We supply model-aircraft shops and flying clubs, and their camera pilots want an aeroplane that is flown through its own video picture. We need a twin-motor foam FPV fixed-wing plane that one person can carry, throw and fly.

1. Volume: 3,000 a year, delivered assembled.
2. Span: 1.25 m at most. Taken apart for the car, no piece may exceed 900 x 400 x 300 mm. Putting it together must leave no loose plugs to join.
3. Mass: 1.25 kg at most at take-off, without the second camera.
4. Launch by hand, with static thrust at least equal to the loaded weight. With the second camera aboard it may stall at no more than 10 m/s.
5. Payload: a second camera of 120 g with a clear view ahead. No ballast with or without it.
6. Flight time: 0.3 hours (18 minutes) on the packs our customers own: 11.1 V, 3300 mAh, 35 x 35 x 116 mm, 270 g, XT60 plug.
7. It must fly home against a 12 m/s wind.
8. Strength: 4 g pull-outs with the second camera aboard.
9. No wheels. It lands on short grass, and a normal landing must not damage the airframe.
10. It must take a 19 mm flight camera, a flight controller on a 30.5 mm M3 square and a video transmitter on a 20 mm M2 square. Owners change propellers, motors and flight controller with hand tools, without cutting glue.
11. Dry weather, up to 35 °C.
12. The motors must stop by radio command and on loss of signal. The battery must be isolated by hand, without tools.

The maker should be an established model or light-products firm with printing, machining, sheet-metal, woodworking, plastics, foam, painting and electronics capacity, and suppliers of motors, radio parts, composites and hardware.

**Design reasoning**

**What the throw and the pull-out ask for**

I budget 950 g at take-off, so 1.07 kg with the second camera. At 4 g that is 1.07 x 9.81 x 4 = 42 N, or 21 N on each wing, acting about 280 mm from the centre. The throw sets the wing area. With 0.21 m² and a lift coefficient of 1.1, stall comes at √(2 x 10.5 / (1.225 x 0.21 x 1.1)) = 8.6 m/s. A span of 1116 mm with chords from about 210 down to 173 mm gives that area inside the limit.

**Where the second camera puts the balance**

The camera sits about 183 mm ahead of the balance point, so it adds 0.12 x 9.81 x 0.183 = 0.22 N m nose-down. A straight tailless wing would trim this with flaps some 0.12 m behind the balance point, at 1.8 N. A tailplane 0.44 m behind needs 0.5 N. Sweeping a tailless wing lengthens its arm, but a straight spar can then no longer join the panels. I choose a fuselage with a fin and a low tailplane, 808 mm long over all.

The pack serves as the ballast. Its middle lies at 210 mm from the nose when bare. With the camera aboard it slides to 275 mm, which moves the balance back 270 x 65 / 1070 = 16 mm of the 20 mm that the camera took. I expect balance points of 278 and 274 mm, both between a quarter and a third of the mean chord. Two ticks engraved in the floor mark the pack's front end.

**Propellers out of the picture**

Pusher motors at the trailing edge would spin behind the throwing hand. They would also carry about 92 g some 265 mm further aft, and the pack would have to move 90 mm forward, among the nose electronics. Tractor motors at the leading edge avoid both, and the blades turn behind both lenses. The motors stand 183 mm from the centre, so the blade tips clear the fuselage by 183 − 88 − 60 = 35 mm.

The propellers are nominally 178 mm across with 102 mm pitch. At 13,000 rpm the pitch speed is 0.102 x 13,000 / 60 = 22 m/s, which leaves a margin over the wind. A motor of 1400 rpm/V gives 0.0068 N m per ampere, so 0.08 N m at 12 A and 0.12 N m at 18 A. From that I estimate 7 to 9 N of thrust each. The propellers are of opposite hands so that their torques cancel, and the right-hand motor therefore has a left-hand thread. Each motor's shaft runs in two 4 x 9 x 4 ball bearings and drives the propeller directly.

**Foam that bends, carbon that does not**

All fourteen foam pieces are expanded polypropylene of 40 kg/m³, steam moulded. It springs back after a belly landing, where polystyrene dents and cracks. Routing from block would mean 42,000 pieces a year, most with pockets on more than one side. Moulding asks for edges that beads can fill, so trailing edges are 3 mm thick, and for pockets that open one way, apart from the hinge slits and a few slots that slides form. The fuselage is therefore split down the middle and its fixed contents are laid in from the side. The channels in the wing open downward, and a glued cover closes the spar's.

A one-piece wing would break the 900 mm limit, so there are two panels. A carbon tube 8 x 6 x 700 mm passes through the fuselage and slides into a carbon sleeve 280 mm long in each panel. Taken to the centre, bending is 21 x 280 = 5,880 N mm on a section modulus of 34.4 mm³, or 171 MPa. Pultruded carbon takes several times that. A 5 mm rod 93 mm behind the spar stops the panel from twisting. A plywood tongue and one M3 bolt hold each panel in, reached under the rear hatch.

**Motors tied to the spar**

A firewall glued straight onto foam would carry the thrust, but hardly a blade strike. I take 30 N at the tip: 30 x 88 = 2,640 N mm on a 41 mm circle gives 0.39 MPa, about what this foam bears in tension. So two 3 mm plywood cheeks run back from each 4 mm plywood firewall to the spar's sleeve, which passes through them. The motor sits on a 2 mm aluminium plate held by two screws from the front.

**Four surfaces, one linkage**

A moulded foam web would make the simplest hinge, but it wears with use. I mould the surfaces separately and hang them on twelve pinned nylon hinges. Their bevels leave 10° beyond the throw of 20°, or 25° at the rudder.

At 23 m/s, just above the pitch speed, the air pressure is 324 Pa. On an aileron of 277 x 36 mm, with a hinge-moment coefficient of 0.25, this gives 0.03 N m. The elevator is nearly the same size and the rudder less than half. An 11 mm servo arm working on a horn radius of about 15.5 mm needs 0.02 N m, where a 9 g servo gives 0.06 N m continuously and 0.18 N m at stall. One design of pushrod, stopper and horn serves all four.

**Current across a joint that comes apart**

Each speed controller sits under its wing with one face open to the air. Supply, throttle and aileron leads cross the wing root in an eight-pole connector that mates as the panel slides home. Up to 20 A runs over two 15 A poles each way. A plywood bridge between the two fuselage sockets takes the push. The power board gives each motor its own 30 A fuse and feeds the 5 V converters ahead of those fuses, so a blown motor fuse does not cut the controls.

Air enters by a scoop on each side of the nose and leaves by an 18 x 32 mm opening under the boom. The tail leads are laid between the fuselage halves before gluing.

**Other pieces**

The flat wooden parts are laser-cut birch plywood, 2 to 4 mm thick: no tooling, and a stiff face for screws. The propellers are moulded in glass-filled nylon, the pushrods bent from stainless spring wire and the stoppers turned from brass. We make the power board too. Motors, servos, the other electronics, carbon, hinges and magnets are bought.

**Putting it together**

Boards go on the tray and floor first. These, the sockets, camera and tail are laid in the right fuselage half, the leads are plugged in, and the left half is glued on over nine pegs. Each wing gets its firewall and cheeks, sleeve, tongue and wiring, then its cover, motor and aileron. The panels slide on and are bolted.

For service, a motor comes off with two screws once its plug is drawn from the open bay under the nacelle. The flight controller lifts out through the rear hatch opening.

**Check against the brief**

1. 3,000 a year: the processes suit it, but moulding cycles and assembly hours for that number are still to be worked out.
2. Size: met. Span 1116 mm of 1250; with the spar drawn out, the fuselage with its tail is 808 x 332 x 252 mm and each panel 551 x 289 x 178 mm, within 900 x 400 x 300, and the wing connectors join themselves.
3. Mass: budget 950 g. Counting piece by piece with leads gives nearer 1.1 kg, still under 1.25 kg. To be weighed.
4. Launch: to be tested. At 1.22 kg loaded, stall rises to 9.2 m/s, and the lower thrust estimate gives 14 N against 12 N of weight. At 35 °C these become 9.5 m/s, of the 10 allowed, and 13 N. If the wing lifts 10% less than assumed, its span must grow, for which 134 mm are left.
5. Payload: met by calculation for view (the blades turn some 60 mm behind the camera's middle) and balance; balance to be confirmed on the first aeroplane.
6. Flight time: to be tested. Using 80% of the pack allows 8.8 A, or 98 W; I estimate about 75 W in cruise.
7. Wind: to be tested, with 22 m/s of pitch speed.
8. 4 g: the spar meets it, also at 1.22 kg (24 N a side, 195 MPa, where pultruded carbon bears 600 or more). The foam that the spar bears on in the fuselage, and the foam beyond its end, 350 mm out, are to be tested; if the outer foam yields, spar and sleeve must be longer.
9. Landing: to be tested. The blades clear the belly line by only about 20 mm, so they can strike in longer grass, and on any ground at about 7° of bank. Each plate screw then sees about 2,640 / 19 / 2 = 70 N. Its pull-out from the 4 mm firewall must be measured before release; if that is less, the plate needs more screws.
10. Units and service: met, with a 19 mm camera pocket, M3 spacers at 30.5 mm, M2 at 20 mm, and a hatch opening 52 mm wide for the 37 mm controller. The flight camera and satellite receiver are glued in, though, and the floor and tray cannot come out.
11. Heat: to be tested, above all the video transmitter on the ground.
12. Stopping: met by an arming switch and failsafe, and by pulling the battery plug under the magnetic front hatch. The pack has no main fuse, because one would also cut the controls in flight. It must come out after every flight.

design.py (build123d, millimetres) builds the pieces and their assembly, and ends with product, the parts list, where each made piece names the folder of its shop programs. Part 1 of 3:

FILE: design.py
"""Twin-motor foam FPV aeroplane. x to the left wing tip, y aft from the nose, z up from the belly."""

import math
from bisect import bisect
from functools import cache
from itertools import accumulate
from typing import NamedTuple

from build123d import *


# ---- Materials
EPP_DENSITY = 0.040  # g/cm3
GLUE, CUT_PLAY, GRIP = 0.1, 0.15, 0.04  # play a side in moulded pockets and in laser-cut ones; interference of plugs
DRAFT = 2  # degrees, on the bays, their openings and the wing's grooves; seats and small pockets are straight, as the foam yields
PLY_THIN, PLY, PLY_THICK = 2, 3, 4

# ---- Fuselage skin. Rows: y, half width, bottom, top, fullness above, fullness below
HULL = [(0, 16, 33, 76, 3.6, 3.6), (2, 29, 28, 85, 4, 4), (7, 42, 22, 93, 4, 4), (18, 50, 14, 99, 3.8, 4), (45, 57, 4, 107, 3.2, 4),
        (95, 60, 0, 120, 2.8, 4), (155, 60, 0, 128, 2.7, 4.2), (225, 59, 0, 130, 2.5, 4.2), (325, 56, 0, 128, 2.5, 4), (425, 51, 2, 124, 2.5, 4),
        (515, 45, 7, 118, 2.5, 3.6), (595, 37, 14, 108, 2.5, 3.2), (675, 27, 26, 97, 2.4, 3), (764, 5, 46, 77, 2, 2.5)]
LENS_Z, LENS_MOUTH, LENS_HOLE, LENS_DEPTH = 52, 28, 15, 9
SCOOP_Y, SCOOP_Z, SCOOP_H, SCOOP_FLOOR, SCOOP_WINDOW = (20, 76), 50, 15, 46, (50, 73)
PADS = [(268, 38, 41, 131), (533, 26, 32, 117.5)]  # aerial pads: y, length, width, top
DECK_Y, DECK_Z, DECK_SLOPE, DECK_END = 50, 107.5, 8, 172  # the flat on the front hatch
FRONT_HATCH = [(39, 135), (41, 94), (211, 110), (238, 135)]  # its cut, seen from the side
REAR_HATCH_Y, REAR_HATCH_Z, REAR_HATCH_HALF = (295, 497), (114, 105), (34, 31)
HATCH_GAP, HATCH_LEAD_IN = 0.4, (2, 3)  # the rear hatch's lower edge is chamfered so wide and high
EXIT_Y, EXIT_Z, EXIT_LENGTH, EXIT_H, EXIT_HOLE_Y = 652, 64, 36, 9, 641  # dimple where the elevator lead leaves
BOOM_LINE, BOOM_LINE_W = [(43, 530, 51.5), (32.3, 630, 59.5)], 1.2  # a fine groove along each side of the boom: the ends of its floor
STUB_LINE, STUB_LINE_R = (36, 267, 121.8), 6  # a shallow flute across each wing stub: the inner end of its floor

# ---- Wing
SPAN, ROOT_X = 1116, 70
WING_LE, WING_TE, LE_SWEEP, TE_SWEEP = 214, 427, 1.9, -2.35  # at the centre plane; degrees
WING_Z, DIHEDRAL, INCIDENCE = 104, 1, 1
EDGE = 3  # trailing edges as thick as the beads need to fill them
WING_UPPER = [(1.2, 2), (5, 4.5), (12, 6.9), (22, 8.5), (35, 9.1), (50, 8.3), (65, 6.5), (82, 3.6)]  # per cent of the chord
WING_LOWER, WING_FLAT, WING_WEDGE = [(1.2, 1.4), (5, 2.3), (12, 2.7)], 22, 0.027  # flat from 22% aft
TIP_X = (542, 513)  # the raked last rib: x at the leading and at the trailing edge
WING_TIP = (20.5, 18, 48)  # beyond the last rib; per cent of the chord that the corners lose in front and behind
STUB = [(16, -2, 26), (40, -1, 14), (56, 0, 4), (ROOT_X, 0, 0)]  # x, leading and trailing edge moved aft
AILERON_X, AILERON_CHORD = (166, 443), 36
MOTOR_X, MOTOR_Z, NACELLE_Y = 183, 109, 185
NACELLE = [(NACELLE_Y, 21, 87, 130, 2, 2), (190, 24, 81, 132, 2.6, 2.4), (197, 27, 76, 133, 3.6, 3), (210, 27, 74, 133, 4.6, 3.5),
           (230, 26, 75, 133, 5, 3.5), (262, 23, 82, 132, 5.5, 3.5), (306, 18, 103, 128, 6, 3.5)]
NACELLE_NOSE = [(NACELLE_Y, 22), (191, 24.8), (212, 23)]  # the round collar behind the firewall, whose crown runs out on the nacelle: y, radius
NOSE_NOTCH = (20, 3, 3)  # at each side of the collar: its floor from the axis, length, height

# ---- Tail
TAIL_FOIL, TAIL_FLAT = [(1.2, 0.33), (5, 0.6), (14, 0.87), (30, 1), (44, 0.95)], 58  # per cent of the chord, share of the half thickness
TAIL_Z, TAIL_LE, TAIL_SWEEP, TAIL_TE, TAIL_RIB, TAIL_HALF, TAIL_WEDGE = 67, 666, 11.3, 808, 156, 0.052, 0.08
TAIL_TIP = (10, 13, 1)
ELEVATOR_X, ELEVATOR_CHORD = 142, 36
FIN_Z, FIN_RIB, FIN_LE, FIN_TE, FIN_LE_SWEEP, FIN_TE_SWEEP, FIN_HALF, FIN_WEDGE = 123, 240, 619, 760, 37.5, 19, 0.055, 0.085
FIN_TIP = (12, 20, 1)
FAIRING = [(FIN_LE, FIN_Z, FIN_TE, FIN_Z, 1), (609, 118, 759, 108, 1.02), (595, 113.5, 759, 94, 1.25), (576, 110, 760.5, 82, 1.8), (556, 104, 762.5, 70, 2.4)]  # nose y, z; tail y, z; thickness
RUDDER_TOP, RUDDER_CHORD = 233, 34
HINGE_GAP, HINGE_LAND, END_GAP = 0.5, 0.6, 1.5  # gap a side at the hinge; half the land between the bevels; slit at each end
THROW = {"aileron": 20, "elevator": 20, "rudder": 25}  # degrees each way; the V-grooves open 10 more
# The surfaces are mouldings of their own, on pinned nylon hinges that are let into both sides at mid-thickness, in place of a foam web
LEAF_W, LEAF_L, LEAF_T, KNUCKLE_D, HINGE_PIN_D = 11, 12, 1, 2.4, 0.8
SLIT_FLARE = (0.3, 1.2)  # a leaf's slit is this much thicker and wider at its mouth
AILERON_HINGES, ELEVATOR_HINGES, RUDDER_HINGES = (-124, -18, 122), (-200, -125, -25, 50), (-22, 56)  # along the hinge line, from the horn
AILERON_PIVOT = 4.5  # the pins above the wing's underside

# ---- Propeller 7 x 4, three blades. Rows: radius, chord, thickness, set back against the rotation
PROP_D, PROP_PITCH, PROP_BLADES, HUB_D, HUB_H, HUB_DRAFT, PROP_BORE = 178, 102, 3, 13, 8, 0.7, 5.1
BLADE = [(4.5, 9, 2.8, 0), (11, 12, 2.6, 0), (20, 16.5, 2.3, 0), (32, 19, 2, 0), (46, 18.5, 1.8, 0), (60, 16, 1.7, 0), (73, 13, 1.6, 0.2), (82, 10.5, 1.5, 0.8), (PROP_D / 2 - 1, 6, 1.4, 2.8)]
BLADE_MAX_ANGLE, BLADE_Z = 31, 2.4
PROP_ANGLE = {1: -15, -1: -6}
SPINNER_D, SPINNER_L, SPINNER_BAND, SPINNER_TIP, SPINNER_THREAD, TOMMY_D, TOMMY_Z, TOMMY_TURN = 10, 15, 4, 2, 7.5, 2.5, 11.5, 30

# ---- Outrunner 2207, z forward from its mounting face
BELL_D, BASE_D, BASE_FLOOR, BASE_RIM, TUBE_D, TUBE_TOP = 28, 27.5, 3.5, 7.3, 11, 16.5
STATOR_D, STATOR_Z, STATOR_H, TEETH, POLES, AIR_GAP = 22, 8.5, 7, 12, 14, 0.3
RING_Z, RING_H, RING_T, BELL_TOP, PROP_SEAT, SHAFT_D, SHAFT_END = 8, 8, 1, 19.5, 21, 4, 35
BEARING_Z, BEARING_D, BEARING_W, COLLAR_D, COLLAR_T = (2, 12.5), 9, 4, 9, 0.8
MOTOR_HOLES = [(r * math.cos(math.radians(a)), r * math.sin(math.radians(a))) for r, a in ((8, 45), (9.5, 135), (8, 225), (9.5, 315))]  # M3 on 16 x 19
LEAD_R, LEAD_NOTCH = 11.5, 7  # the phase leads leave below the shaft
PLATE_D, PLATE_T, PLATE_SCREW_R, FIREWALL_D = 38, 2, 16, 41
CHEEK_X, CHEEK_H, CHEEK_TABS = 13.5, 11, (5, 10)  # two cheeks tie each firewall to the spar: from the motor's axis to their middle, top, and tabs
MOTOR_Y = NACELLE_Y - PLY_THICK - PLATE_T

# ---- Servo 9 g, z along its shaft from the base, and the linkage, which is the same on all four surfaces
SERVO_L, SERVO_W, SERVO_H, SERVO_DOME, LUG_L, LUG_Z, LUG_T = 22.2, 11.8, 22.7, 26.7, 32, 15.9, 2.5
SPLINE_D, SPLINE_TEETH, SPLINE_TOP, ARM_R, ARM_T, ARM_TOP = 4.8, 20, 29.9, 11, 1.5, 31
SERVO_AHEAD, SERVO_BOOT, SERVO_LEAD = 52, (4, 9, 3.5), (-8, 3)  # shaft ahead of the hinge; the lead's boot on the case, and where the lead leaves it
WIRE_D, WIRE_R, Z_STEP, Z_TAIL, ROD_L = 1.2, 1.8, 2.9, 5, 61
HORN_HOLE, HORN_BORE, HORN_NOSE, HORN_FOOT, HORN_TAB = (2, 11), 3.1, 4.2, (8, 29), (13, 25)
HORN_PLATE_A, HORN_PLATE_W = (6.5, 32.5), 22
KEEL_A, KEEL_DEPTH = 18, 2.5  # from here aft the horn's tab runs on into the foam
STOPPER_D, STOPPER_H, STOPPER_WIRE, JOURNAL_D, JOURNAL_L = 4.5, 6, 2.2, 3, 2.3
GROOVE_D, GROOVE_W, STUD_L, STUD_CHAMFER = 2.3, 0.7, 1.9, 0.3  # behind the journal, for an E-clip DIN 6799 2.3
ROD_S = JOURNAL_L / 2 + STOPPER_WIRE  # the pushrod's plane, from the horn's
SERVO_S = ROD_S - Z_STEP - (ARM_TOP - ARM_T / 2)  # the servo's base, from the horn's plane
AILERON_HORN_X, ELEVATOR_HORN_X, RUDDER_HORN_Z = 305, 75, 163

# ---- Plywood that shows
NOSE_PLATE_Y, NOSE_PLATE_L, NOSE_PLATE_W, NOSE_PLATE_R = 118, 58, 54, 14
LOOP_L, LOOP_H, LOOP_BAR, LOOP_SUNK, LOOP_TAB, LOOP_TAB_DEPTH = 29, 14, 3.2, 1.5, (3, 17), 8
LOOPS = {"front": (197, 129.6, 0), "rear": (457, 122.6, -4)}  # y, z of the foot, tilt
DECK_RECESS, HATCH_NOTCH = (157, 17, 11, 4), (301, 6, 10, 3)  # y, length, width, depth

# ---- Inside the fuselage
WALL = 10
ROOM = [(46, 40, 14, 95, 3.2, 4), *((y, half - WALL, z0 + WALL, z1 - WALL, a, b) for y, half, z0, z1, a, b in HULL[5:-1])]
BAYS = [(40, 196, 0, 87), (150, 290, 0, 90), (270, 330, 20, 86), (309, 483, 0, 97), (470, 520, 34, 80), (504, 582, 0, 104), (570, 610, 42, 76), (596, 654, 0, 100)]  # y, y, z, z
WELL, FRONT_OPENING, REAR_OPENING = (32, 233, 290, 80, 116), (38, 62, 190, 70, 118), (26, 309, 483, 80, 118)  # half width, y, y, z, z
STRAP_OPENING = (30, 170, 220, 70, 128)  # the front opening runs on between the magnets, as far as the strap
AIR_EXIT = (9, 545, 577, -5, 40)
PEGS, PEG_D, PEG_H = [(32, 24), (32, 84), (262, 123), (299, 10), (495, 20), (495, 92), (589, 28), (589, 90), (700, 46)], 8, 6
MAGNET_D, MAGNET_H = {"front": 8, "rear": 6}, 3  # they hold the hatches with about 33 and 15 N
MAGNETS = {"front": [(0, 51.5), (36, 201), (-36, 201)], "rear": [(0, 303), (0, 489)]}
FLOOR_Y, FLOOR_Z, FLOOR_W, LEDGE_X = (64, 330), 20, 90, 33  # the ledges stand clear of the screw heads under the floor
TRAY_Y, TRAY_Z, TRAY_W = (335, 480), 34, (94, 80)  # its front edge is the pack's rear stop
# The pack's middle, bare and with 120 g on the deck: in EPP the aeroplane then balances at y 278 and 274, 28 and 27% of the mean chord
BATTERY, BATTERY_Y, BATTERY_Y_LADEN = (35, 116, 35), 210, 275
BATTERY_PAD, PAD_Y = (30, 170, 1), 238
MARK_X, MARK_W, MARK_DEPTH = (22, 32), 0.3, 0.3  # ticks in the floor, at the pack's front end in both places
STRAP_Y, STRAP_W, STRAP_T, STRAP_SLOT_Y = 225, 20, 1.2, (190, 286)
CAMERA_W, CAMERA_Y, LENS_D = 19, (10, 20, 36), 14  # 19 mm camera with an M12 lens: y of glass, front and back
GPS, GPS_AT = (22, 22, 8), (0, 533, 103)
VTX, VTX_Y, VTX_HOLES, VTX_SINK, VTX_FINS = (27, 27), 82, (20, 20), (14, 25, 8), 5  # the 20 mm M2 pattern
AERIAL_D, AERIAL_H, AERIAL_X = 5, 60, 30
RECEIVER, RECEIVER_AT = (19, 12, 3.5), (-6, 343)
XT60, XT60_AT, XT60_PITCH, XT60_GRIP = (8.2, 16, 15.6), (-29, 135), 7.2, 14  # it faces up ahead of the pack; the plug's length outside the socket
XT60_FLANGE, XT60_HOLES, POST_H = (16, 34, 2.5), 25, 40  # XT60E panel socket, on two posts
XT30, XT30_AT, XT30_PITCH = (10.2, 5.2), (16.5, -8), 5
MR30, MR30_Y, MR30_Z, MR30_PITCH = (11.5, 5), 238, 81, 3.5  # the three-pole motor plug; y of the socket's back
FEMALE_L, MALE_L, NOSE_L, SHROUD_T = 4, 12, 5, 0.6  # of both
BOARD_T, SPACER_H = 1.6, 10
BOARD_Z = TRAY_Z + PLY + SPACER_H
POWER, POWER_R, POWER_Y, POWER_HOLES = (50, 62), 3, 380, (41, 53)
BATTERY_PADS, SERVO_PADS, LOGIC_PADS = (3.9, -25.5), (5, 27), (-8.5, 27)  # on the power board
SERVO_PAD_PITCH, LOGIC_PAD_PITCH = 4.2, 3.7
CONTROLLER, CONTROLLER_Y, CONTROLLER_HOLES = (37, 54), 451, (30.5, 30.5)  # the 30.5 mm M3 pattern
PIN_PITCH, HEADER_Y, HEADER_H, SERVO_PLUG_H = 2.54, -22, 2.5, 14
PH_SOCKET, PH_PITCH, PH_GRIP = (4.5, 9.9, 6), 2, 2.3  # JST PH, four ways
PORTS = {"camera": (12, -5.6, 0), "video": (12, 5.6, 0), "power": (-12, -5.6, 180), "receiver": (-12, 5.6, 180), "satellite": (0, 22, 90)}
TENON_Y, TENON_T, TENON_H = (657, 700), 5, 28
FIN_LEAD, PLUG_WAY = (648, 120), 8.4  # y, z where the rudder lead goes in; width of the straight way that its plug slides down
PLUG_ENTRY = (-15, 3)  # over this stretch the lead's groove is so deep that the plug drops in edgewise, in line with that way

# ---- Inside the wing and tailplane
SPAR_D, SPAR_BORE, SPAR_L, SPAR_Y, SPAR_Z = 8, 6, 700, 272, 112
SLEEVE_D, SLEEVE_BORE, SLEEVE_L = 9, 8.1, SPAR_L // 2 - ROOT_X  # cemented into each panel, it takes the spar's load over its whole length
REAR_ROD_D, REAR_ROD_L, REAR_ROD_Y = 5, 250, 365
TAIL_ROD_D, TAIL_ROD_L, TAIL_ROD_Y, ELEVATOR_ROD_A = 3, 270, 750, 14  # the second rod lies behind the hinge, and keeps the elevator from twisting
TONGUE_X, TONGUE_Y, TONGUE_W, TONGUE_Z, BOLT_X, WING_PLATE_L = (7, 124), 320, 22, 105, 15, 84
CHEEK_EYE = MOTOR_Z + CHEEK_H - SPAR_Z  # radius of a cheek's end, round the sleeve
COVER_Y, COVER_X = (263, 296, 374), (134, 362)  # front edge, rear of the strip, rear of the root plate; ends of plate and strip
ESC, ESC_AT, ESC_SUNK, ESC_LIP = (45, 24, 9), (123, 245), 5, (30, 1.5)  # the pocket's walls grip it, behind two moulded lips so long and wide; it lies deep enough for the beads to fill them
GROOVE_TOP, PHASE_GROOVE, SUPPLY_GROOVE, LEAD_GROOVE = 111, 9, 15, 5
PHASE_Z = MOTOR_Z - LEAD_R + 0.3
NACELLE_BAY_Y, NACELLE_BAY_TOP, NEST_POST, NEST_GRIP = 200, 100, (20, 8), 0.15  # the open bay under each nacelle, behind its chin; the post in it that holds the motor's plugs; squeeze a side
ROOT_PLUG, ROOT_FLANGE, ROOT_Z = (19.6, 8), (32, 12, 2), 108  # the eight-pole connector that mates as the panel slides home, in line with the speed controller
ROOT_SOCKET_L, ROOT_PLUG_L, ROOT_NOSE_L = 10, 8, 6
CROSSING_X, LEAD_Z, GALLERY_Y = 90, 106, 302  # the aileron's lead passes under the spar and runs out behind it
COUPLING, COUPLING_AT, COUPLING_DEPTH, FINGER_D = (10.4, 4.2, 18), (150, 320), 8, 24  # the socket for the aileron servo, in the open; x of its back

# ================================================================ Shapes that several pieces share

def tan(degrees):
    return math.tan(math.radians(degrees))


def ring(y, half, z0, z1, above, below, x=0, count=28):
    """A body's section at y. Fullness 2 is an ellipse, 6 nearly a box."""
    fine = []
    for k in range(721):
        c, s = -math.cos(k * math.pi / 360), math.sin(k * math.pi / 360)
        power = 2 / (above if s > 0 else below)
        fine.append(Vector(x + half * math.copysign(abs(c) ** power, c), y, (z0 + z1 + (z1 - z0) * math.copysign(abs(round(s, 9)) ** power, s)) / 2))
    run = [0, *accumulate((b - a).length for a, b in zip(fine, fine[1:]))]
    spots = [(bisect(run, s := run[-1] * k / count) - 1, s) for k in range(count)]
    points = [fine[i] + (fine[i + 1] - fine[i]) * ((s - run[i]) / (run[i + 1] - run[i])) for i, s in spots]
    return Face(Wire(Edge.make_spline(points, periodic=True, parameters=list(range(count + 1)))))


def faired(rows, count, growth=1.0):
    """Rows on curves that pass through the given ones without overshoot; each step is growth times the one before."""
    steps = [math.hypot(b[0] - a[0], max(abs(v - u) for u, v in zip(a[1:4], b[1:4]))) for a, b in zip(rows, rows[1:])]
    rates = [[(v - u) / h for u, v in zip(a, b)] for a, b, h in zip(rows, rows[1:], steps)]
    slopes = [rates[0], *([2 * p * q / (p + q) if p * q > 0 else 0 for p, q in zip(a, b)] for a, b in zip(rates, rates[1:])), rates[-1]]
    marks, out = [0, *accumulate(growth ** i for i in range(count - 1))], []
    for mark in marks:
        s, k = mark / marks[-1] * sum(steps), 0
        while k < len(steps) - 1 and s > steps[k]:
            s, k = s - steps[k], k + 1
        t, h = s / steps[k], steps[k]
        out.append([(1 + 2 * t) * (1 - t) ** 2 * a + t * (1 - t) ** 2 * h * p + t * t * (3 - 2 * t) * b + t * t * (t - 1) * h * q
                    for a, b, p, q in zip(rows[k], rows[k + 1], slopes[k], slopes[k + 1])])
    return out


def aerofoil(nose, tail, up, upper, lower):
    """A section from nose to tail. upper, lower: (per cent of the chord, height) from the nose to the trailing edge; the last stretch below is straight."""
    at = lambda u, h: nose + (tail - nose) * (u / 100) + up * h
    points = [*(at(u, -h) for u, h in lower[-2::-1]), nose, *(at(u, h) for u, h in upper)]
    marks = [*(-u ** 0.6 for u, _ in lower[-2::-1]), 0, *(u ** 0.6 for u, _ in upper)]
    heel = at(100, -lower[-1][1])
    return Face(Wire([Edge.make_spline(points, parameters=marks), Edge.make_line(points[-1], heel), Edge.make_line(heel, points[0])]))


def wing_foil(nose, tail, thick=1.0):
    chord = (tail - nose).length * thick
    upper = [(u, (h * chord + u * EDGE / 2) / 100) for u, h in [*WING_UPPER, (100, 0)]]
    lower = [*((u, h * chord / 100) for u, h in WING_LOWER), *((u, EDGE / 2 + WING_WEDGE * chord * (1 - u / 100)) for u in (WING_FLAT, 100))]
    return aerofoil(nose, tail, Vector(0, 0, 1), upper, lower)


def tail_foil(nose, tail, up, half, wedge, thick=1.0, grow=0.0, edge=EDGE):
    """A symmetric section that ends in a flat wedge."""
    chord, along = (tail - nose).length, (tail - nose).normalized()
    side = [*((u, share * half * chord * thick + grow) for u, share in TAIL_FOIL),
            (TAIL_FLAT, EDGE / 2 + wedge * chord * thick * (1 - TAIL_FLAT / 100) + grow), (100, edge / 2 + grow)]
    at = lambda u, h: nose + (tail - nose) * (u / 100) + up * h
    points = [*(at(u, -h) for u, h in side[-2::-1]), nose - along * grow, *(at(u, h) for u, h in side[:-1])]
    marks = [*(-u ** 0.6 for u, _ in side[-2::-1]), 0, *(u ** 0.6 for u, _ in side[:-1])]
    corners = [points[-1], at(100, side[-1][1]), at(100, -side[-1][1]), points[0]]
    return Face(Wire([Edge.make_spline(points, parameters=marks), *(Edge.make_line(a, b) for a, b in zip(corners, corners[1:]))]))


def tip_sections(rib, inner, tip, foil, count=12):
    """Sections that round a tip off beyond its last rib; the edges run on as they come from the inner rib."""
    reach, front, back = tip
    chord = (rib[1] - rib[0]).normalized()
    ways = [(way := b - a) / (way - chord * way.dot(chord)).length for a, b in zip(inner, rib)]
    sections = []
    for k in range(count):
        turn = math.radians(78 * k / (count - 1))
        nose, tail = (end + way * (reach * math.sin(turn)) for end, way in zip(rib, ways))
        a, b = front / 100 * (1 - math.cos(turn)) ** 1.3, 1 - back / 100 * math.sin(turn) ** 2.2
        sections.append(foil(nose + (tail - nose) * a, nose + (tail - nose) * b, min(math.cos(turn) / (b - a), 1)))
    return sections


def chord_point(x, y):
    """A point of the left wing's chord plane."""
    return Vector(x, y, WING_Z + x * tan(DIHEDRAL) - (y - WING_LE) * tan(INCIDENCE))


def leading(x, aft=0):
    return chord_point(x, WING_LE + x * tan(LE_SWEEP) + aft)


def trailing(x, aft=0):
    return chord_point(x, WING_TE + x * tan(TE_SWEEP) + aft)


def under_wing(x, y):
    """A point of the left wing's flat underside."""
    return chord_point(x, y) - Vector(0, 0, EDGE / 2 + WING_WEDGE * (trailing(x).Y - y))


def tail_rib(x):
    return Vector(x, TAIL_LE + abs(x) * tan(TAIL_SWEEP), TAIL_Z), Vector(x, TAIL_TE, TAIL_Z)


def fin_rib(z):
    return Vector(0, FIN_LE + (z - FIN_Z) * tan(FIN_LE_SWEEP), z), Vector(0, FIN_TE + (z - FIN_Z) * tan(FIN_TE_SWEEP), z)


def tailplane_foil(nose, tail, thick=1.0, grow=0.0):
    return tail_foil(nose, tail, Vector(0, 0, 1), TAIL_HALF, TAIL_WEDGE, thick, grow)


def fin_foil(nose, tail, thick=1.0, edge=EDGE):
    return tail_foil(nose, tail, Vector(1, 0, 0), FIN_HALF, FIN_WEDGE, thick, edge=edge)


DECK = Plane((0, DECK_Y, DECK_Z), x_dir=(1, 0, 0), z_dir=(0, -tan(DECK_SLOPE), 1))


@cache
def hull():
    """The whole fuselage's outside, with the deck and the aerial pads."""
    with BuildPart() as body:
        loft([ring(*row) for row in faired(HULL, 32, 1.085)])
        with BuildSketch(Plane.YZ):
            end = DECK_Z + (DECK_END - DECK_Y) * tan(DECK_SLOPE)
            Polygon((DECK_Y - 7, DECK_Z - 7 * tan(DECK_SLOPE)), (DECK_END, end), (DECK_END + 16, end + 8), (DECK_Y - 7, end + 8), align=None)
        extrude(amount=ROOT_X, both=True, mode=Mode.SUBTRACT)
        for y, length, width, top in PADS:
            with BuildSketch(Plane.XY.offset(top)), Locations((0, y)):
                RectangleRounded(width, length, 3)
            extrude(amount=-9, taper=-8)
    return body.part


@cache
def fuselage_body():
    """The left half of the fuselage as one solid, with its wing stub and the fin's fairing."""
    with BuildPart() as body:
        add(hull())
        loft([fin_foil(Vector(0, y0, z0), Vector(0, y1, z1), thick, 2 * EDGE) for y0, z0, y1, z1, thick in FAIRING])  # each half has a full edge
        split(bisect_by=Plane.YZ, keep=Keep.TOP)
        loft([wing_foil(leading(x, fore), trailing(x, aft), (trailing(x) - leading(x)).length / (trailing(x, aft) - leading(x, fore)).length) for x, fore, aft in STUB])
    return body.part


@cache
def wing_body():
    """The left panel as one solid, with its nacelle and aileron."""
    root, rib = (leading(ROOT_X), trailing(ROOT_X)), (leading(TIP_X[0]), trailing(TIP_X[1]))
    with BuildPart() as body:
        loft([wing_foil(*root), wing_foil(*rib)], ruled=True)
        loft(tip_sections(rib, root, WING_TIP, wing_foil))
        loft([ring(*row, x=MOTOR_X) for row in faired(NACELLE, 14, 1.15)])
        with BuildSketch(Plane.XY.offset(MOTOR_Z)):
            Polygon((MOTOR_X, NACELLE_NOSE[0][0]), *((MOTOR_X + r, y) for y, r in NACELLE_NOSE), (MOTOR_X, NACELLE_NOSE[-1][0]), align=None)
            fillet(vertices().sort_by(Axis.X)[-1], 10)
        revolve(axis=Axis((MOTOR_X, 0, MOTOR_Z), (0, 1, 0)))
    return body.part


@cache
def tailplane_body():
    with BuildPart() as body:
        loft([tailplane_foil(*tail_rib(x)) for x in (-TAIL_RIB, 0, TAIL_RIB)], ruled=True)
        for side in (1, -1):
            loft(tip_sections(tail_rib(side * TAIL_RIB), tail_rib(0), TAIL_TIP, tailplane_foil))
    return body.part


@cache
def fin_body():
    with BuildPart() as body:
        loft([fin_foil(*fin_rib(z)) for z in (FIN_Z, FIN_RIB)], ruled=True)
        loft(tip_sections(fin_rib(FIN_RIB), fin_rib(FIN_Z), FIN_TIP, fin_foil))
    return body.part


# ================================================================ Hinges and linkages

UP = (Align.CENTER, Align.CENTER, Align.MIN)
DOWN = (Align.CENTER, Align.CENTER, Align.MAX)


class Surface(NamedTuple):
    """A control surface's hinge and linkage. s runs along the hinge from the horn, a aft, h out of the horn's face."""
    origin: Vector
    along: Vector
    aft: Vector
    out: Vector
    throw: float
    wedge: float  # slope of its faces toward the trailing edge
    pivot: float  # h of the hinge pins
    servo: float  # h of the servo's shaft
    hinges: tuple  # s of each hinge

    def at(self, s, a, h):
        return self.origin + self.along * s + self.aft * a + self.out * h

    def mirrored(self):
        return Surface(*(Vector(-v.X, v.Y, v.Z) for v in self[:4]), *self[4:])

    def slope(self):
        """Aft along, and out of, the horn's face."""
        return (self.aft - self.out * self.wedge).normalized(), (self.out + self.aft * self.wedge).normalized()

    @property
    def axis(self):
        """A point of the hinge pins' line."""
        return self.at(0, 0, self.pivot)

    @property
    def arm_hole(self):
        return self.at(ROD_S - Z_STEP, -SERVO_AHEAD, self.servo + ARM_R)

    @property
    def horn_hole(self):
        back, normal = self.slope()
        return self.origin + back * HORN_HOLE[0] + normal * HORN_HOLE[1]

    @property
    def rod_way(self):
        way = self.horn_hole - self.arm_hole
        return (way - self.along * way.dot(self.along)).normalized()

    def on_servo(self, z=0.0, x_dir=None):
        return Plane(self.at(SERVO_S + z, -SERVO_AHEAD, self.servo), x_dir=x_dir or self.aft, z_dir=self.along).location

    def on_stopper(self, z=0.0):
        return Plane(self.horn_hole + self.along * (JOURNAL_L / 2 + z), x_dir=self.rod_way, z_dir=self.along).location

    def on_rod(self):
        return Plane(self.arm_hole, x_dir=self.rod_way, z_dir=self.along).location

    def on_plate(self):
        back, normal = self.slope()
        return Plane(self.origin, x_dir=back, z_dir=normal).location

    def on_horn(self):
        back, normal = self.slope()
        return Plane(self.origin, x_dir=back, z_dir=back.cross(normal)).location

    def on_hinges(self):
        return [Plane(self.at(s, 0, self.pivot), x_dir=self.aft, z_dir=self.along).location for s in self.hinges]

    def lead(self, s=0.0):
        """Where the servo's lead leaves its boot."""
        return self.at(SERVO_S + s, SERVO_LEAD[0] - SERVO_AHEAD, self.servo + SERVO_LEAD[1])

    def servo_turn(self, degrees):
        """The servo's angle about `along` at which the surface stands at that angle."""
        spin = lambda v, angle: v.rotate(Axis((0, 0, 0), self.along), angle)
        shaft = self.at(0, -SERVO_AHEAD, self.servo)
        length, horn = (self.horn_hole - shaft - self.out * ARM_R).length, self.axis + spin(self.horn_hole - self.axis, degrees)
        return min((k / 10 for k in range(-700, 701)), key=lambda turn: abs((horn - shaft - spin(self.out * ARM_R, turn)).length - length))


def aileron_hinge():
    origin, further = (under_wing(x, trailing(x).Y - AILERON_CHORD) for x in (AILERON_HORN_X, AILERON_X[1]))
    along = (further - origin).normalized()
    out = (under_wing(origin.X, origin.Y + 1) - origin).cross(along).normalized()
    return Surface(origin, along, along.cross(out), out, THROW["aileron"], 0, -AILERON_PIVOT, -SERVO_W / 2, AILERON_HINGES)


def elevator_hinge():
    half = EDGE / 2 + TAIL_WEDGE * ELEVATOR_CHORD
    return Surface(Vector(ELEVATOR_HORN_X, TAIL_TE - ELEVATOR_CHORD, TAIL_Z - half), Vector(1, 0, 0), Vector(0, 1, 0), Vector(0, 0, -1), THROW["elevator"], TAIL_WEDGE, -half, 1, ELEVATOR_HINGES)


def rudder_hinge():
    along, half = Vector(0, tan(FIN_TE_SWEEP), 1).normalized(), EDGE / 2 + FIN_WEDGE * RUDDER_CHORD
    origin = fin_rib(RUDDER_HORN_Z)[1] + Vector(half, -RUDDER_CHORD, 0)
    return Surface(origin, along, along.cross(Vector(1, 0, 0)), Vector(1, 0, 0), THROW["rudder"], FIN_WEDGE / along.Z, -half, 3.2 - half, RUDDER_HINGES)


AILERON, ELEVATOR, RUDDER = aileron_hinge(), elevator_hinge(), rudder_hinge()
SURFACES = {"left aileron": AILERON, "right aileron": AILERON.mirrored(), "elevator": ELEVATOR, "rudder": RUDDER}


def behind_hinge(surface, normal, ends, moving):
    """What lies behind the hinge between two planes: the bevelled surface itself, or the notch that it swings in."""
    bevel, deep = tan(surface.throw + 10), 16
    flank = [(HINGE_GAP, HINGE_LAND), (HINGE_GAP + deep * bevel, HINGE_LAND + deep), (60, HINGE_LAND + deep)] if moving else [(-HINGE_GAP, deep), (60, deep)]
    spare = 0 if moving else END_GAP
    with BuildPart() as prism:
        corners = [surface.at(-300, a, surface.pivot + side * h) for side in (1, -1) for a, h in flank[::side]]
        extrude(Face(Wire.make_polygon(corners)), 600, dir=surface.along)
        split(bisect_by=Plane(Vector(normal) * (ends[0] - spare), z_dir=normal), keep=Keep.TOP)
        split(bisect_by=Plane(Vector(normal) * (ends[1] + spare), z_dir=normal), keep=Keep.BOTTOM)
    return prism.part


AILERON_ENDS, ELEVATOR_ENDS, RUDDER_ENDS = ((1, 0, 0), AILERON_X), ((1, 0, 0), (-ELEVATOR_X, ELEVATOR_X)), ((0, 0, 1), (FIN_Z + END_GAP, RUDDER_TOP))


def hinge_slits(surface, moving):
    """For each hinge, the slit for its leaf and a recess for its knuckles, in the surface or in what carries it."""
    way, width, thick = 1 if moving else -1, LEAF_W + 2 * GLUE, LEAF_T + 2 * GLUE
    with BuildPart() as slit:
        for depth, flare in ((0, SLIT_FLARE), (LEAF_L + GLUE, (0, 0))):
            with BuildSketch(Plane.YZ.offset(way * depth)):
                Rectangle(thick + flare[0], width + flare[1])
        loft(ruled=True)
        Box(KNUCKLE_D / 2 + 3 * GLUE, 6 if moving else KNUCKLE_D + 4 * GLUE, width + 2 * SLIT_FLARE[1], align=(Align.MIN if moving else Align.MAX, Align.CENTER, Align.CENTER))
    return [place * slit.part for place in surface.on_hinges()]


def keel_pocket(surface):
    """The horn's keel finds its place in it."""
    middle = (KEEL_A + HORN_TAB[1]) / 2
    with BuildPart() as pocket:
        with BuildSketch(Plane(surface.at(0, middle, -surface.wedge * HORN_TAB[1] - KEEL_DEPTH - GLUE), x_dir=surface.aft, z_dir=surface.out)):
            Rectangle(HORN_TAB[1] - KEEL_A + 1, PLY_THIN + 2 * GLUE)
        extrude(amount=8)
    return pocket.part


def servo_pocket(surface):
    """The case and lugs lie in it on their side."""
    floor = Plane(surface.at(SERVO_S, -SERVO_AHEAD, surface.servo - SERVO_W / 2), x_dir=surface.along, z_dir=surface.out)
    way = floor.y_dir.dot(surface.aft)
    aft = way * (SERVO_L - SERVO_W) / 2
    with BuildPart() as pocket:
        with BuildSketch(floor):
            with Locations((SERVO_DOME / 2, aft)):
                Rectangle(SERVO_DOME + 2 * GLUE, SERVO_L + 2 * GLUE)
            with Locations((LUG_Z + LUG_T / 2, aft)):
                Rectangle(LUG_T + 2 * GLUE, LUG_L + 2 * GLUE)
            with Locations((SERVO_BOOT[2] / 2, -way * (SERVO_W + SERVO_BOOT[0]) / 2)):
                Rectangle(SERVO_BOOT[2] + 2 * GLUE, SERVO_BOOT[0] + 2 * GLUE)
            with Locations((ARM_TOP - 1, 0)):
                RectangleRounded(9, 2 * ARM_R, 2)
        extrude(amount=20)
    return pocket.part


def block(half, y0, y1, z0, z1, radius=0.0, draft=0.0):
    """A pocket that reaches to each side of the centre plane."""
    with BuildPart() as pocket:
        with BuildSketch(Plane.YZ), Locations(((y0 + y1) / 2, (z0 + z1) / 2)):
            RectangleRounded(y1 - y0, z1 - z0, radius) if radius else Rectangle(y1 - y0, z1 - z0)
        extrude(amount=half, both=True, taper=draft)
    return pocket.part


def shaft(half, y0, y1, z0, z1, radius):
    """An upright opening with round corners."""
    with BuildPart() as opening:
        with BuildSketch(Plane.XY.offset(z0)):
            lean = half * tan(DRAFT)
            Polygon((0, y0 - lean), (half, y0), (half, y1), (0, y1 + lean), (-half, y1), (-half, y0), align=None)
            fillet(vertices().filter_by(lambda corner: abs(corner.X) > 1), radius)
        extrude(amount=z1 - z0)
    return opening.part


# ================================================================ Fuselage and hatches

def seat(hatch, y=0.0):
    """The plane that a hatch lies on, with its origin at y."""
    (y0, z0), (y1, z1) = FRONT_HATCH[1:3] if hatch == "front" else zip(REAR_HATCH_Y, REAR_HATCH_Z)
    rise = (z1 - z0) / (y1 - y0)
    return Plane((0, y, z0 + (y - y0) * rise), x_dir=(1, 0, 0), z_dir=(0, -rise, 1))


def hatch_room(hatch, gap=0.0, height=30):
    """The room above a hatch's seat, less a gap at its edges."""
    with BuildPart() as room:
        if hatch == "front":
            (ya, za), (yb, _), (yc, _), (yd, zd) = FRONT_HATCH
            foot = [(y, seat(hatch, y).origin.Z) for y in (yb + gap, yc - gap)]
            with BuildSketch(Plane.YZ):
                Polygon((ya + gap, za), *foot, (yd - gap, zd), (yd - gap, za + height), (ya + gap, za + height), align=None)
                chamfer(vertices().sort_by(Axis.Y)[0], 3)
            extrude(amount=ROOT_X + 10, both=True)
        else:
            length, (inset, rise) = REAR_HATCH_Y[1] - REAR_HATCH_Y[0], HATCH_LEAD_IN
            for lift, less in [(0, gap + inset), (rise, gap), (height, gap)] if gap else [(0, 0), (height, 0)]:
                base = seat(hatch, REAR_HATCH_Y[0])
                with BuildSketch(Plane(base.origin + Vector(0, 0, lift), x_dir=base.x_dir, z_dir=base.z_dir)):
                    wide, narrow = (half - less for half in REAR_HATCH_HALF)
                    Polygon((wide, less), (narrow, length - less), (-narrow, length - less), (-wide, less), align=None)
                    chamfer(vertices(), 2)
            loft(ruled=True)
    return room.part


def magnet_pockets(hatch, open_inward=False):
    """One magnet deep to each side of the seat."""
    d = MAGNET_D[hatch] + GLUE
    with BuildPart() as pockets:
        for x, y in MAGNETS[hatch]:
            with BuildSketch(seat(hatch, y).offset(-MAGNET_H)):
                if x and open_inward:
                    SlotCenterToCenter(2 * abs(x), d)
                else:
                    with Locations((x, 0)):
                        Circle(d / 2)
            extrude(amount=2 * MAGNET_H)
    return list(pockets.part.solids())


@cache
def fuselage_skin():
    """The left half with what its outer tool forms: the front hatch's seat, the air scoop and the lines in its skin."""
    with BuildPart() as skin:
        add(fuselage_body())
        add(hatch_room("front"), mode=Mode.SUBTRACT)
        with BuildSketch(Plane.YZ.offset(SCOOP_FLOOR)), Locations((sum(SCOOP_Y) / 2, SCOOP_Z)):
            RectangleRounded(SCOOP_Y[1] - SCOOP_Y[0] - 2, SCOOP_H - 2, 4)
        extrude(amount=20, taper=-5, mode=Mode.SUBTRACT)
        with BuildSketch(Plane.YZ.offset(SCOOP_FLOOR + 1)), Locations((sum(SCOOP_WINDOW) / 2, SCOOP_Z)):
            RectangleRounded(SCOOP_WINDOW[1] - SCOOP_WINDOW[0], SCOOP_H - 3, 3)
        extrude(amount=-WALL - 2, mode=Mode.SUBTRACT)
        fore, back = (Vector(end) for end in BOOM_LINE)
        with BuildSketch(Plane((fore + back) / 2, x_dir=back - fore, z_dir=(back - fore).cross(Vector(0, 0, 1)))):
            SlotOverall((back - fore).length, BOOM_LINE_W)
        extrude(amount=4, mode=Mode.SUBTRACT)
        flute = Axis(Vector(STUB_LINE) + Vector(0, 0, STUB_LINE_R), (1, 0, 0))
        with BuildSketch(Plane(flute.position + Vector(ROOT_X / 2, 0, 0))):
            SlotCenterToCenter(ROOT_X, 2 * STUB_LINE_R)
            Rectangle(2 * ROOT_X, 2 * STUB_LINE_R, align=(Align.CENTER, Align.MIN), mode=Mode.SUBTRACT)
        revolve(axis=flute, mode=Mode.SUBTRACT)
    return skin.part


@cache
def bays():
    """Battery bay, electronics bay and two rooms in the boom, with windows in the bulkheads between them."""
    with BuildPart() as rooms:
        for bay in BAYS:
            add(block(ROOT_X, *bay, 8, DRAFT))
        loft([ring(*row) for row in faired(ROOM, 14)], mode=Mode.INTERSECT)
        with Locations(*((side * (LEDGE_X + 20), (FLOOR_Y[1] + 30) / 2, FLOOR_Z) for side in (1, -1))):
            Box(40, FLOOR_Y[1] - 30, FLOOR_Z, align=DOWN, mode=Mode.SUBTRACT)
    return rooms.part


def fin_lead_line():
    """Start, and direction, of the rudder lead's run down the fin, seen from the side."""
    start = RUDDER.lead(-2)
    return Vector(0, start.Y, start.Z), (Vector(0, *FIN_LEAD) - Vector(0, start.Y, start.Z)).normalized()


def along_fin_lead(x0, x1, start, end, width):
    """A groove along that run, from start to end as measured from the hole at the fin's root."""
    way = fin_lead_line()[1]
    with BuildPart() as groove:
        with BuildSketch(Plane(Vector(x0, *FIN_LEAD) + way * ((start + end) / 2), x_dir=way, z_dir=(1, 0, 0))):
            SlotOverall(end - start, width)
        extrude(amount=x1 - x0)
    return groove.part


def root_flange(play=0.0):
    with BuildSketch() as flange:
        RectangleRounded(ROOT_FLANGE[0] + 2 * play, ROOT_FLANGE[1] + 2 * play, 4 + play)
    return flange.sketch


@cache
def fuselage_rooms():
    """All that the inner tool forms in both halves."""
    rooms = [bays(), block(*WELL, 6, DRAFT), shaft(*FRONT_OPENING, 10), shaft(*STRAP_OPENING, 10), shaft(*REAR_OPENING, 8), shaft(*AIR_EXIT, 6), hatch_room("rear"),
             *magnet_pockets("front", open_inward=True), *magnet_pockets("rear")]
    # Slots for the plywood, pockets for camera, satellite receiver and fin
    rooms += [block(FLOOR_W / 2 + GLUE, FLOOR_Y[0] - GLUE, FLOOR_Y[1] + GLUE, FLOOR_Z, FLOOR_Z + PLY + GLUE),
              block(WING_PLATE_L / 2 + GLUE, TONGUE_Y - TONGUE_W / 2 - GLUE, TONGUE_Y + TONGUE_W / 2 + GLUE, TONGUE_Z - PLY, TONGUE_Z + 1),
              block(CAMERA_W / 2 + GLUE, CAMERA_Y[1], ROOM[0][0] + 2, LENS_Z - CAMERA_W / 2 - GLUE, LENS_Z + CAMERA_W / 2 + GLUE),
              block(GPS[0] / 2 + GLUE, GPS_AT[1] - GPS[1] / 2 - GLUE, GPS_AT[1] + GPS[1] / 2 + GLUE, GPS_AT[2] - 8, GPS_AT[2] + GPS[2]),
              block(TENON_T / 2 + GLUE, TENON_Y[0] - GLUE, TENON_Y[1] + GLUE, FIN_Z - TENON_H - 1, FIN_Z + 1),
              along_fin_lead(-PLUG_WAY / 2, PLUG_WAY / 2, -8, 45, 4)]
    with BuildPart() as tray_slot:
        with BuildSketch(Plane.XY.offset(TRAY_Z)):
            add(tray_outline(GLUE))
        extrude(amount=PLY + GLUE)
    with BuildPart() as lens:
        with BuildSketch(Plane.XY.offset(LENS_Z)):
            flare = (LENS_MOUTH - LENS_HOLE) / 2 / LENS_DEPTH
            Polygon((0, -2), (LENS_MOUTH / 2 + 2 * flare, -2), (LENS_HOLE / 2, LENS_DEPTH), (LENS_HOLE / 2, CAMERA_Y[1] + 1), (0, CAMERA_Y[1] + 1), align=None)
        revolve(axis=Axis((0, 0, LENS_Z), (0, 1, 0)))
    # Through the stub: spar, rear rod, tongue and the wing's socket, whose flange bears on a step
    with BuildPart() as stub:
        with BuildSketch(Plane.YZ.offset(-1)):
            with Locations((SPAR_Y, SPAR_Z)):
                Circle(SPAR_D / 2 + GLUE)
            with Locations((REAR_ROD_Y, TONGUE_Z + REAR_ROD_D / 2)):
                Circle(REAR_ROD_D / 2 + GLUE)
            with Locations((TONGUE_Y, TONGUE_Z + PLY / 2 + GLUE)):
                Rectangle(TONGUE_W + 4 * GLUE, PLY + 2 * GLUE)
            with Locations((ESC_AT[1], ROOT_Z)):
                Rectangle(ROOT_PLUG[0] + 2 * GLUE, ROOT_PLUG[1] + 2 * GLUE)
        extrude(amount=ROOT_X + 2)
        with BuildSketch(Plane.YZ.offset(-1)), Locations((ESC_AT[1], ROOT_Z)):
            add(root_flange(GLUE))
        extrude(amount=ROOT_X - ROOT_SOCKET_L + 1)
    with BuildPart() as tail_slot:
        loft([tailplane_foil(*tail_rib(x), grow=GLUE) for x in (0, 40)], ruled=True)
    return rooms + [tray_slot.part, lens.part, tail_slot.part, *stub.part.solids()]


@cache
def lead_ways():
    """In the left half only: the holes through which the two tail leads go in, and the dimple at the elevator's."""
    fore, back = (Vector(half, y, EXIT_Z) for y, half, *_ in HULL[-3:-1])
    run = (back - fore).normalized()
    middle = fore + run * ((EXIT_Y - fore.Y) / run.Y) + Vector(1.5, 0, 0)
    with BuildPart() as dimple:
        with BuildSketch(Plane(middle, x_dir=run, z_dir=(0, 0, 1))):
            SlotOverall(EXIT_LENGTH, EXIT_H)
            Rectangle(2 * EXIT_LENGTH, EXIT_H, align=(Align.CENTER, Align.MIN), mode=Mode.SUBTRACT)
        revolve(axis=Axis(middle, run))
    with BuildPart() as hole:
        with BuildSketch(Plane.YZ.offset(10)), Locations((EXIT_HOLE_Y, EXIT_Z)):
            SlotOverall(12, 4)
        extrude(amount=30)
    return dimple.part, [hole.part, along_fin_lead(-1, 12, -7, PLUG_ENTRY[1], 3)]


def pegs(play=0.0):
    """Tapered pegs on the right half, or with play their sockets in the left one."""
    return [Solid.make_cone(PEG_D / 2 + play, PEG_D / 2 - 0.7 + play, PEG_H + 1 + 5 * play, Plane((-1, y, z), z_dir=(1, 0, 0))) for y, z in PEGS]


@cache
def make_fuselage_left():
    dimple, holes = lead_ways()
    with BuildPart() as half:
        add(fuselage_skin())
        for tool in [dimple, *fuselage_rooms(), *holes]:
            add(tool, mode=Mode.SUBTRACT)
        add(pegs(GLUE), mode=Mode.SUBTRACT)
    return half.part


@cache
def make_fuselage_right():
    with BuildPart() as half:
        add(fuselage_skin())
        for tool in fuselage_rooms():
            add(tool, mode=Mode.SUBTRACT)
        mirror(about=Plane.YZ, mode=Mode.REPLACE)
        add(pegs())
    return half.part


def loop_place(hatch):
    y, z, tilt = LOOPS[hatch]
    return Plane((0, y, z), x_dir=(0, 1, tan(tilt)), z_dir=(1, 0, 0))


def hatch_recesses(hatch):
    """What the upper tool forms: the slot for the loop, and the small recess ahead of it."""
    with BuildPart() as slot:
        with BuildSketch(loop_place(hatch)):
            with Locations((-GLUE, -LOOP_SUNK)):
                Rectangle(LOOP_L + 2 * GLUE, 5, align=(Align.MIN, Align.MIN))
            with Locations((LOOP_TAB[0] - GLUE, 0)):
                Rectangle(LOOP_TAB[1] - LOOP_TAB[0] + 2 * GLUE, LOOP_TAB_DEPTH + 0.5, align=(Align.MIN, Align.MAX))
        extrude(amount=PLY / 2 + GLUE, both=True)
    y, length, width, depth = DECK_RECESS if hatch == "front" else HATCH_NOTCH
    top = DECK.shift_origin((0, y, DECK_Z + (y - DECK_Y) * tan(DECK_SLOPE))) if hatch == "front" else Plane((0, y, HULL[8][3] + 0.5))
    with BuildPart() as recess:
        with BuildSketch(top.offset(-depth)):
            RectangleRounded(width - 1, length - 1, 1)
        extrude(amount=depth + 2, taper=-8)
    return [slot.part, recess.part]


def hatch_plug():
    """The rim under the front hatch that finds the opening, and the hollow inside it."""
    half, y0, y1 = FRONT_OPENING[:3]
    base = seat("front", (y0 + y1) / 2)
    with BuildPart() as plug:
        with BuildSketch(base.offset(1)):
            RectangleRounded(2 * (half - HATCH_GAP), y1 - y0 - 2 * HATCH_GAP, 10)
        extrude(amount=-6, taper=10)
    with BuildPart() as hollow:
        with BuildSketch(base.offset(-6)):
            RectangleRounded(2 * half - 20, y1 - y0 - 24, 10)
        extrude(amount=13, taper=12)
    return plug.part, hollow.part


def hatch_hollow():
    """The hollow under the rear hatch."""
    half, y0, y1 = REAR_OPENING[:3]
    with BuildPart() as hollow:
        with BuildSketch(seat("rear", (y0 + LOOPS["rear"][0]) / 2).offset(-1)):
            RectangleRounded(2 * half - 6, LOOPS["rear"][0] - y0 - 8, 8)
        extrude(amount=8, taper=25)
    return hollow.part


@cache
def hatch_blank(hatch):
    with BuildPart() as blank:
        add(hull())
        add(hatch_room(hatch, HATCH_GAP), mode=Mode.INTERSECT)
    return blank.part


@cache
def make_front_hatch():
    plug, hollow = hatch_plug()
    with BuildPart() as hatch:
        add(hatch_blank("front"))
        add(plug)
        add([hollow, *hatch_recesses("front"), *magnet_pockets("front")], mode=Mode.SUBTRACT)
    return hatch.part


@cache
def make_rear_hatch():
    with BuildPart() as hatch:
        add(hatch_blank("rear"))
        add([hatch_hollow(), *hatch_recesses("rear"), *magnet_pockets("rear")], mode=Mode.SUBTRACT)
    return hatch.part


# ================================================================ Wing

def cover_room(play=0.0):
    """The recess under the spar, rod and tongue, down through the underside."""
    (front, strip, plate), (near, far) = COVER_Y, COVER_X
    with BuildPart() as room:
        with BuildSketch(Plane.XY.offset(SPAR_Z)):
            Polygon((ROOT_X - 9, front + play), (far - play, front + play), (far - play, strip - play), (near - play, strip - play),
                    (near - play, plate - play), (ROOT_X - 9, plate - play), align=None)
            chamfer(vertices().filter_by_position(Axis.X, ROOT_X, SPAN), 3)
        extrude(amount=-50, taper=-DRAFT)
        with Locations((0, strip - play, TONGUE_Z)):
            Box(2 * far, plate, 9, align=(Align.CENTER, Align.MIN, Align.MIN), mode=Mode.SUBTRACT)
    return room.part


def channel(x0, x1, y, z, d, bottom):
    """A round-topped channel for a tube, open below."""
    with BuildPart() as groove:
        with BuildSketch(Plane.YZ.offset(x0)), Locations((y, z)):
            Circle(d / 2 + GLUE)
            Rectangle(d + 2 * GLUE, z - bottom, align=(Align.CENTER, Align.MAX))
        extrude(amount=x1 - x0)
    return groove.part


def groove(points, width, z0, z1):
    """A groove for leads through these points of the plan."""
    with BuildPart() as way:
        with BuildSketch(Plane.XY.offset(z1)):
            for a, b in zip(points, points[1:]):
                run = Vector(*b) - Vector(*a)
                with Locations(Vector(*a) + run / 2):
                    SlotCenterToCenter(run.length, width, rotation=math.degrees(math.atan2(run.Y, run.X)))
        extrude(amount=z0 - z1, taper=-DRAFT)
    return way.part


def esc_floor():
    x, y = ESC_AT
    return under_wing(x, y).Z + ESC_SUNK + ESC[2]


@cache
def wing_skin():
    with BuildPart() as skin:
        add(wing_body())
        add(behind_hinge(AILERON, *AILERON_ENDS, moving=False), mode=Mode.SUBTRACT)
        floor, length, high = NOSE_NOTCH
        with Locations(*((MOTOR_X + side * (floor + 4), NACELLE_Y, MOTOR_Z) for side in (1, -1))):
            Box(8, 2 * length, high, mode=Mode.SUBTRACT)
    return skin.part

def cheek_slots(y0, y1):
    """A stretch of the two slots into which the cheeks slide from the front."""
    with BuildPart() as slots, Locations((MOTOR_X, (y0 + y1) / 2, MOTOR_Z)), GridLocations(2 * CHEEK_X, 0, 2, 1):
        Box(PLY + 2 * GLUE, y1 - y0, 2 * (CHEEK_H + GLUE))
    return list(slots.part.solids())


def nose_slots():
    """Where those slots pass over the chin, a slide forms them."""
    return cheek_slots(NACELLE_Y - 1, NACELLE_BAY_Y + 1)


def nacelle_bay(low):
    """Open below: room for fingers and slack leads round a post, in whose slot the motor's plugs are tucked."""
    (wide, long), high = NEST_POST, NACELLE_BAY_TOP - low
    with BuildPart() as bay:
        with BuildSketch(Plane.XY.offset(NACELLE_BAY_TOP)), Locations((MOTOR_X, NACELLE_BAY_Y)):
            Rectangle(2 * CHEEK_X + PLY + 2 * GLUE, COVER_Y[0] + 3 - NACELLE_BAY_Y, align=(Align.CENTER, Align.MIN))
        extrude(amount=-high, taper=-DRAFT)
        with BuildSketch(Plane.XY.offset(NACELLE_BAY_TOP)), Locations((MOTOR_X, MR30_Y - long / 2)):
            RectangleRounded(wide + 2, long + 2, 3)
        extrude(amount=-high, taper=DRAFT, mode=Mode.SUBTRACT)
        with Locations((MOTOR_X, MR30_Y - long / 2, MR30_Z + MR30[1] / 2)):
            Box(MR30[0] - 2 * NEST_GRIP, long + 4, MR30_Z + MR30[1] / 2 - low, align=DOWN)
    return bay.part


def aileron_lead():
    """In plan: from the root connector under the spar to the socket, and from the socket's mouth to the servo."""
    (x, y), servo = COUPLING_AT, AILERON.lead(-7)
    return ([(CROSSING_X, ESC_AT[1] + 5.5), (CROSSING_X, GALLERY_Y), (COVER_X[0] - 6, GALLERY_Y), (x - 10, y), (x, y)],
            [(x + COUPLING[2], y), (servo.X, servo.Y), tuple(AILERON.lead(1))[:2]])


@cache
def wing_rooms():
    """All that the lower tool forms."""
    (x, y), low, inside, flange = ESC_AT, MOTOR_Z - 45, ROOT_X - 2, ROOT_X + ROOT_PLUG_L
    with BuildPart() as pockets:
        with Locations((x, y, esc_floor())):
            Box(ESC[0] + 2, ESC[1] - 2 * NEST_GRIP, 20, align=DOWN)
        with Locations((x, y, esc_floor() - ESC[2] - GLUE)), GridLocations(0, ESC[1], 1, 2):
            Box(ESC_LIP[0], 2 * ESC_LIP[1], 20, align=DOWN, mode=Mode.SUBTRACT)
        with Locations((inside, TONGUE_Y, TONGUE_Z + PLY + GLUE)):
            Box(TONGUE_X[1] + GLUE - inside, TONGUE_W + 2 * GLUE, PLY + 1, align=(Align.MIN, Align.CENTER, Align.MAX))
        # The root connector's flange stands in a slot, which takes the push and pull of mating
        with Locations((inside, y, ROOT_Z + ROOT_PLUG[1] / 2)):
            Box(flange - inside, ROOT_PLUG[0] + 2 * GLUE, 20, align=(Align.MIN, Align.CENTER, Align.MAX))
        with BuildSketch(Plane.YZ.offset(flange - GLUE)), Locations((y, ROOT_Z)):
            add(root_flange(GLUE))
            Rectangle(ROOT_FLANGE[0] + 2 * GLUE, 16, align=(Align.CENTER, Align.MAX))
        extrude(amount=ROOT_FLANGE[2] + 2 * GLUE)
        # The aileron servo's socket is tucked into a nest, with a hollow for fingers at its mouth
        with Locations((*COUPLING_AT, LEAD_Z + COUPLING[1] / 2)):
            Box(COUPLING[2], COUPLING[0] - 2 * NEST_GRIP, 20, align=(Align.MIN, Align.CENTER, Align.MAX))
        with Locations((COUPLING_AT[0] + COUPLING[2] + FINGER_D / 2 - 4, COUPLING_AT[1], LEAD_Z + 5)):
            Cylinder(FINGER_D / 2, 20, align=DOWN)
    return [cover_room(), servo_pocket(AILERON), nacelle_bay(low), *cheek_slots(NACELLE_BAY_Y, SPAR_Y + CHEEK_EYE + 3 * GLUE), *pockets.part.solids(),
            channel(inside, SPAR_L / 2 + GLUE, SPAR_Y, SPAR_Z, SLEEVE_D, TONGUE_Z),
            channel(inside, REAR_ROD_L / 2 + GLUE, REAR_ROD_Y, TONGUE_Z + REAR_ROD_D / 2, REAR_ROD_D, TONGUE_Z - 1),
            groove([(MOTOR_X, NACELLE_Y), (MOTOR_X, NACELLE_BAY_Y)], LEAD_NOTCH + 1, low, NACELLE_BAY_TOP),
            groove([(flange - 1, y), (x - 18, y)], SUPPLY_GROOVE, low, GROOVE_TOP),
            groove([(x + 20, y), (MOTOR_X - CHEEK_X - 2, y)], PHASE_GROOVE, low, GROOVE_TOP),
            *(groove(run, LEAD_GROOVE, low, LEAD_Z + 2.5) for run in aileron_lead())]


@cache
def make_wing_left():
    with BuildPart() as wing:
        add(wing_skin())
        for tool in [*wing_rooms(), *nose_slots(), *hinge_slits(AILERON, moving=False)]:
            add(tool, mode=Mode.SUBTRACT)
    return wing.part


def cover_grooves():
    """In the cover's top: the sleeve's seat, slots for the cheeks, and the way of the aileron's lead."""
    with BuildPart() as grooves:
        with BuildSketch(Plane.YZ.offset(ROOT_X - 2)), Locations((SPAR_Y, SPAR_Z)):
            Circle(SLEEVE_D / 2 + GLUE)
        extrude(amount=SLEEVE_L + 2 + GLUE)
        with Locations(*((MOTOR_X + side * CHEEK_X, SPAR_Y + CHEEK_EYE + 3 * GLUE, SPAR_Z + 1) for side in (1, -1))):
            Box(PLY + 2 * GLUE, 22, CHEEK_EYE + 3, align=(Align.CENTER, Align.MAX, Align.MAX))
        with Locations((CROSSING_X, COVER_Y[0] - 3, LEAD_Z - 1)):
            Box(LEAD_GROOVE, COVER_Y[1] - COVER_Y[0] + 6, SPAR_Z - LEAD_Z + 2, align=(Align.CENTER, Align.MIN, Align.MIN))
    return grooves.part


@cache
def make_spar_cover_left():
    with BuildPart() as cover:
        add(wing_body())
        add(cover_room(GLUE), mode=Mode.INTERSECT)
        add(cover_grooves(), mode=Mode.SUBTRACT)
    return cover.part


@cache
def aileron_skin():
    with BuildPart() as skin:
        add(wing_body())
        add(behind_hinge(AILERON, *AILERON_ENDS, moving=True), mode=Mode.INTERSECT)
    return skin.part


@cache
def make_aileron_left():
    with BuildPart() as aileron:
        add(aileron_skin())
        add([keel_pocket(AILERON), *hinge_slits(AILERON, moving=True)], mode=Mode.SUBTRACT)
    return aileron.part


def right_hand(left):
    with BuildPart() as right:
        add(left)
        mirror(about=Plane.YZ, mode=Mode.REPLACE)
    return right.part


@cache
def make_wing_right():
    return right_hand(make_wing_left())


@cache
def make_spar_cover_right():
    return right_hand(make_spar_cover_left())


@cache
def make_aileron_right():
    return right_hand(make_aileron_left())


# ================================================================ Tail

@cache
def tailplane_skin():
    with BuildPart() as skin:
        add(tailplane_body())
        add(behind_hinge(ELEVATOR, *ELEVATOR_ENDS, moving=False), mode=Mode.SUBTRACT)
    return skin.part


def tailplane_rooms():
    """The servo's pocket and the slit for the rod, both in the underside."""
    return [servo_pocket(ELEVATOR), channel(-TAIL_ROD_L / 2 - 1, TAIL_ROD_L / 2 + 1, TAIL_ROD_Y, TAIL_Z - 2, TAIL_ROD_D, TAIL_Z - 10)]


@cache
def make_tailplane():
    with BuildPart() as tailplane:
        add(tailplane_skin())
        add([*tailplane_rooms(), *hinge_slits(ELEVATOR, moving=False)], mode=Mode.SUBTRACT)
    return tailplane.part


ELEVATOR_ROD = ELEVATOR.at(0, ELEVATOR_ROD_A, -TAIL_WEDGE * ELEVATOR_ROD_A - TAIL_ROD_D / 2 - GLUE / 2)


def elevator_slit():
    return channel(-TAIL_ROD_L / 2 - 1, TAIL_ROD_L / 2 + 1, ELEVATOR_ROD.Y, ELEVATOR_ROD.Z, TAIL_ROD_D, TAIL_Z - 10)


@cache
def elevator_skin():
    with BuildPart() as skin:
        add(tailplane_body())
        add(behind_hinge(ELEVATOR, *ELEVATOR_ENDS, moving=True), mode=Mode.INTERSECT)
    return skin.part


@cache
def make_elevator():
    with BuildPart() as elevator:
        add(elevator_skin())
        add([elevator_slit(), keel_pocket(ELEVATOR), *hinge_slits(ELEVATOR, moving=True)], mode=Mode.SUBTRACT)
    return elevator.part


@cache
def fin_skin():
    with BuildPart() as skin:
        add(fin_body())
        add(behind_hinge(RUDDER, RUDDER_ENDS[0], (FIN_Z - 5, RUDDER_TOP), moving=False), mode=Mode.SUBTRACT)
        with BuildSketch(Plane.YZ), Locations((sum(TENON_Y) / 2, FIN_Z)):  # tenon
            RectangleRounded(TENON_Y[1] - TENON_Y[0], 2 * TENON_H, 6)
        extrude(amount=TENON_T / 2, both=True)
    return skin.part


def fin_rooms():
    start = fin_lead_line()[0]
    return [servo_pocket(RUDDER), along_fin_lead(RUDDER.lead().X - 1.5, 15, -(start - Vector(0, *FIN_LEAD)).length - 3, 0, 3), along_fin_lead(-PLUG_WAY / 2, 15, PLUG_ENTRY[0], 0, 3)]


@cache
def make_fin():
    with BuildPart() as fin:
        add(fin_skin())
        for tool in [*fin_rooms(), *hinge_slits(RUDDER, moving=False)]:
            add(tool, mode=Mode.SUBTRACT)
    return fin.part


@cache
def rudder_skin():
    with BuildPart() as skin:
        add(fin_body())
        add(behind_hinge(RUDDER, *RUDDER_ENDS, moving=True), mode=Mode.INTERSECT)
    return skin.part


@cache
def make_rudder():
    with BuildPart() as rudder:
        add(rudder_skin())
        add([keel_pocket(RUDDER), *hinge_slits(RUDDER, moving=True)], mode=Mode.SUBTRACT)
    return rudder.part
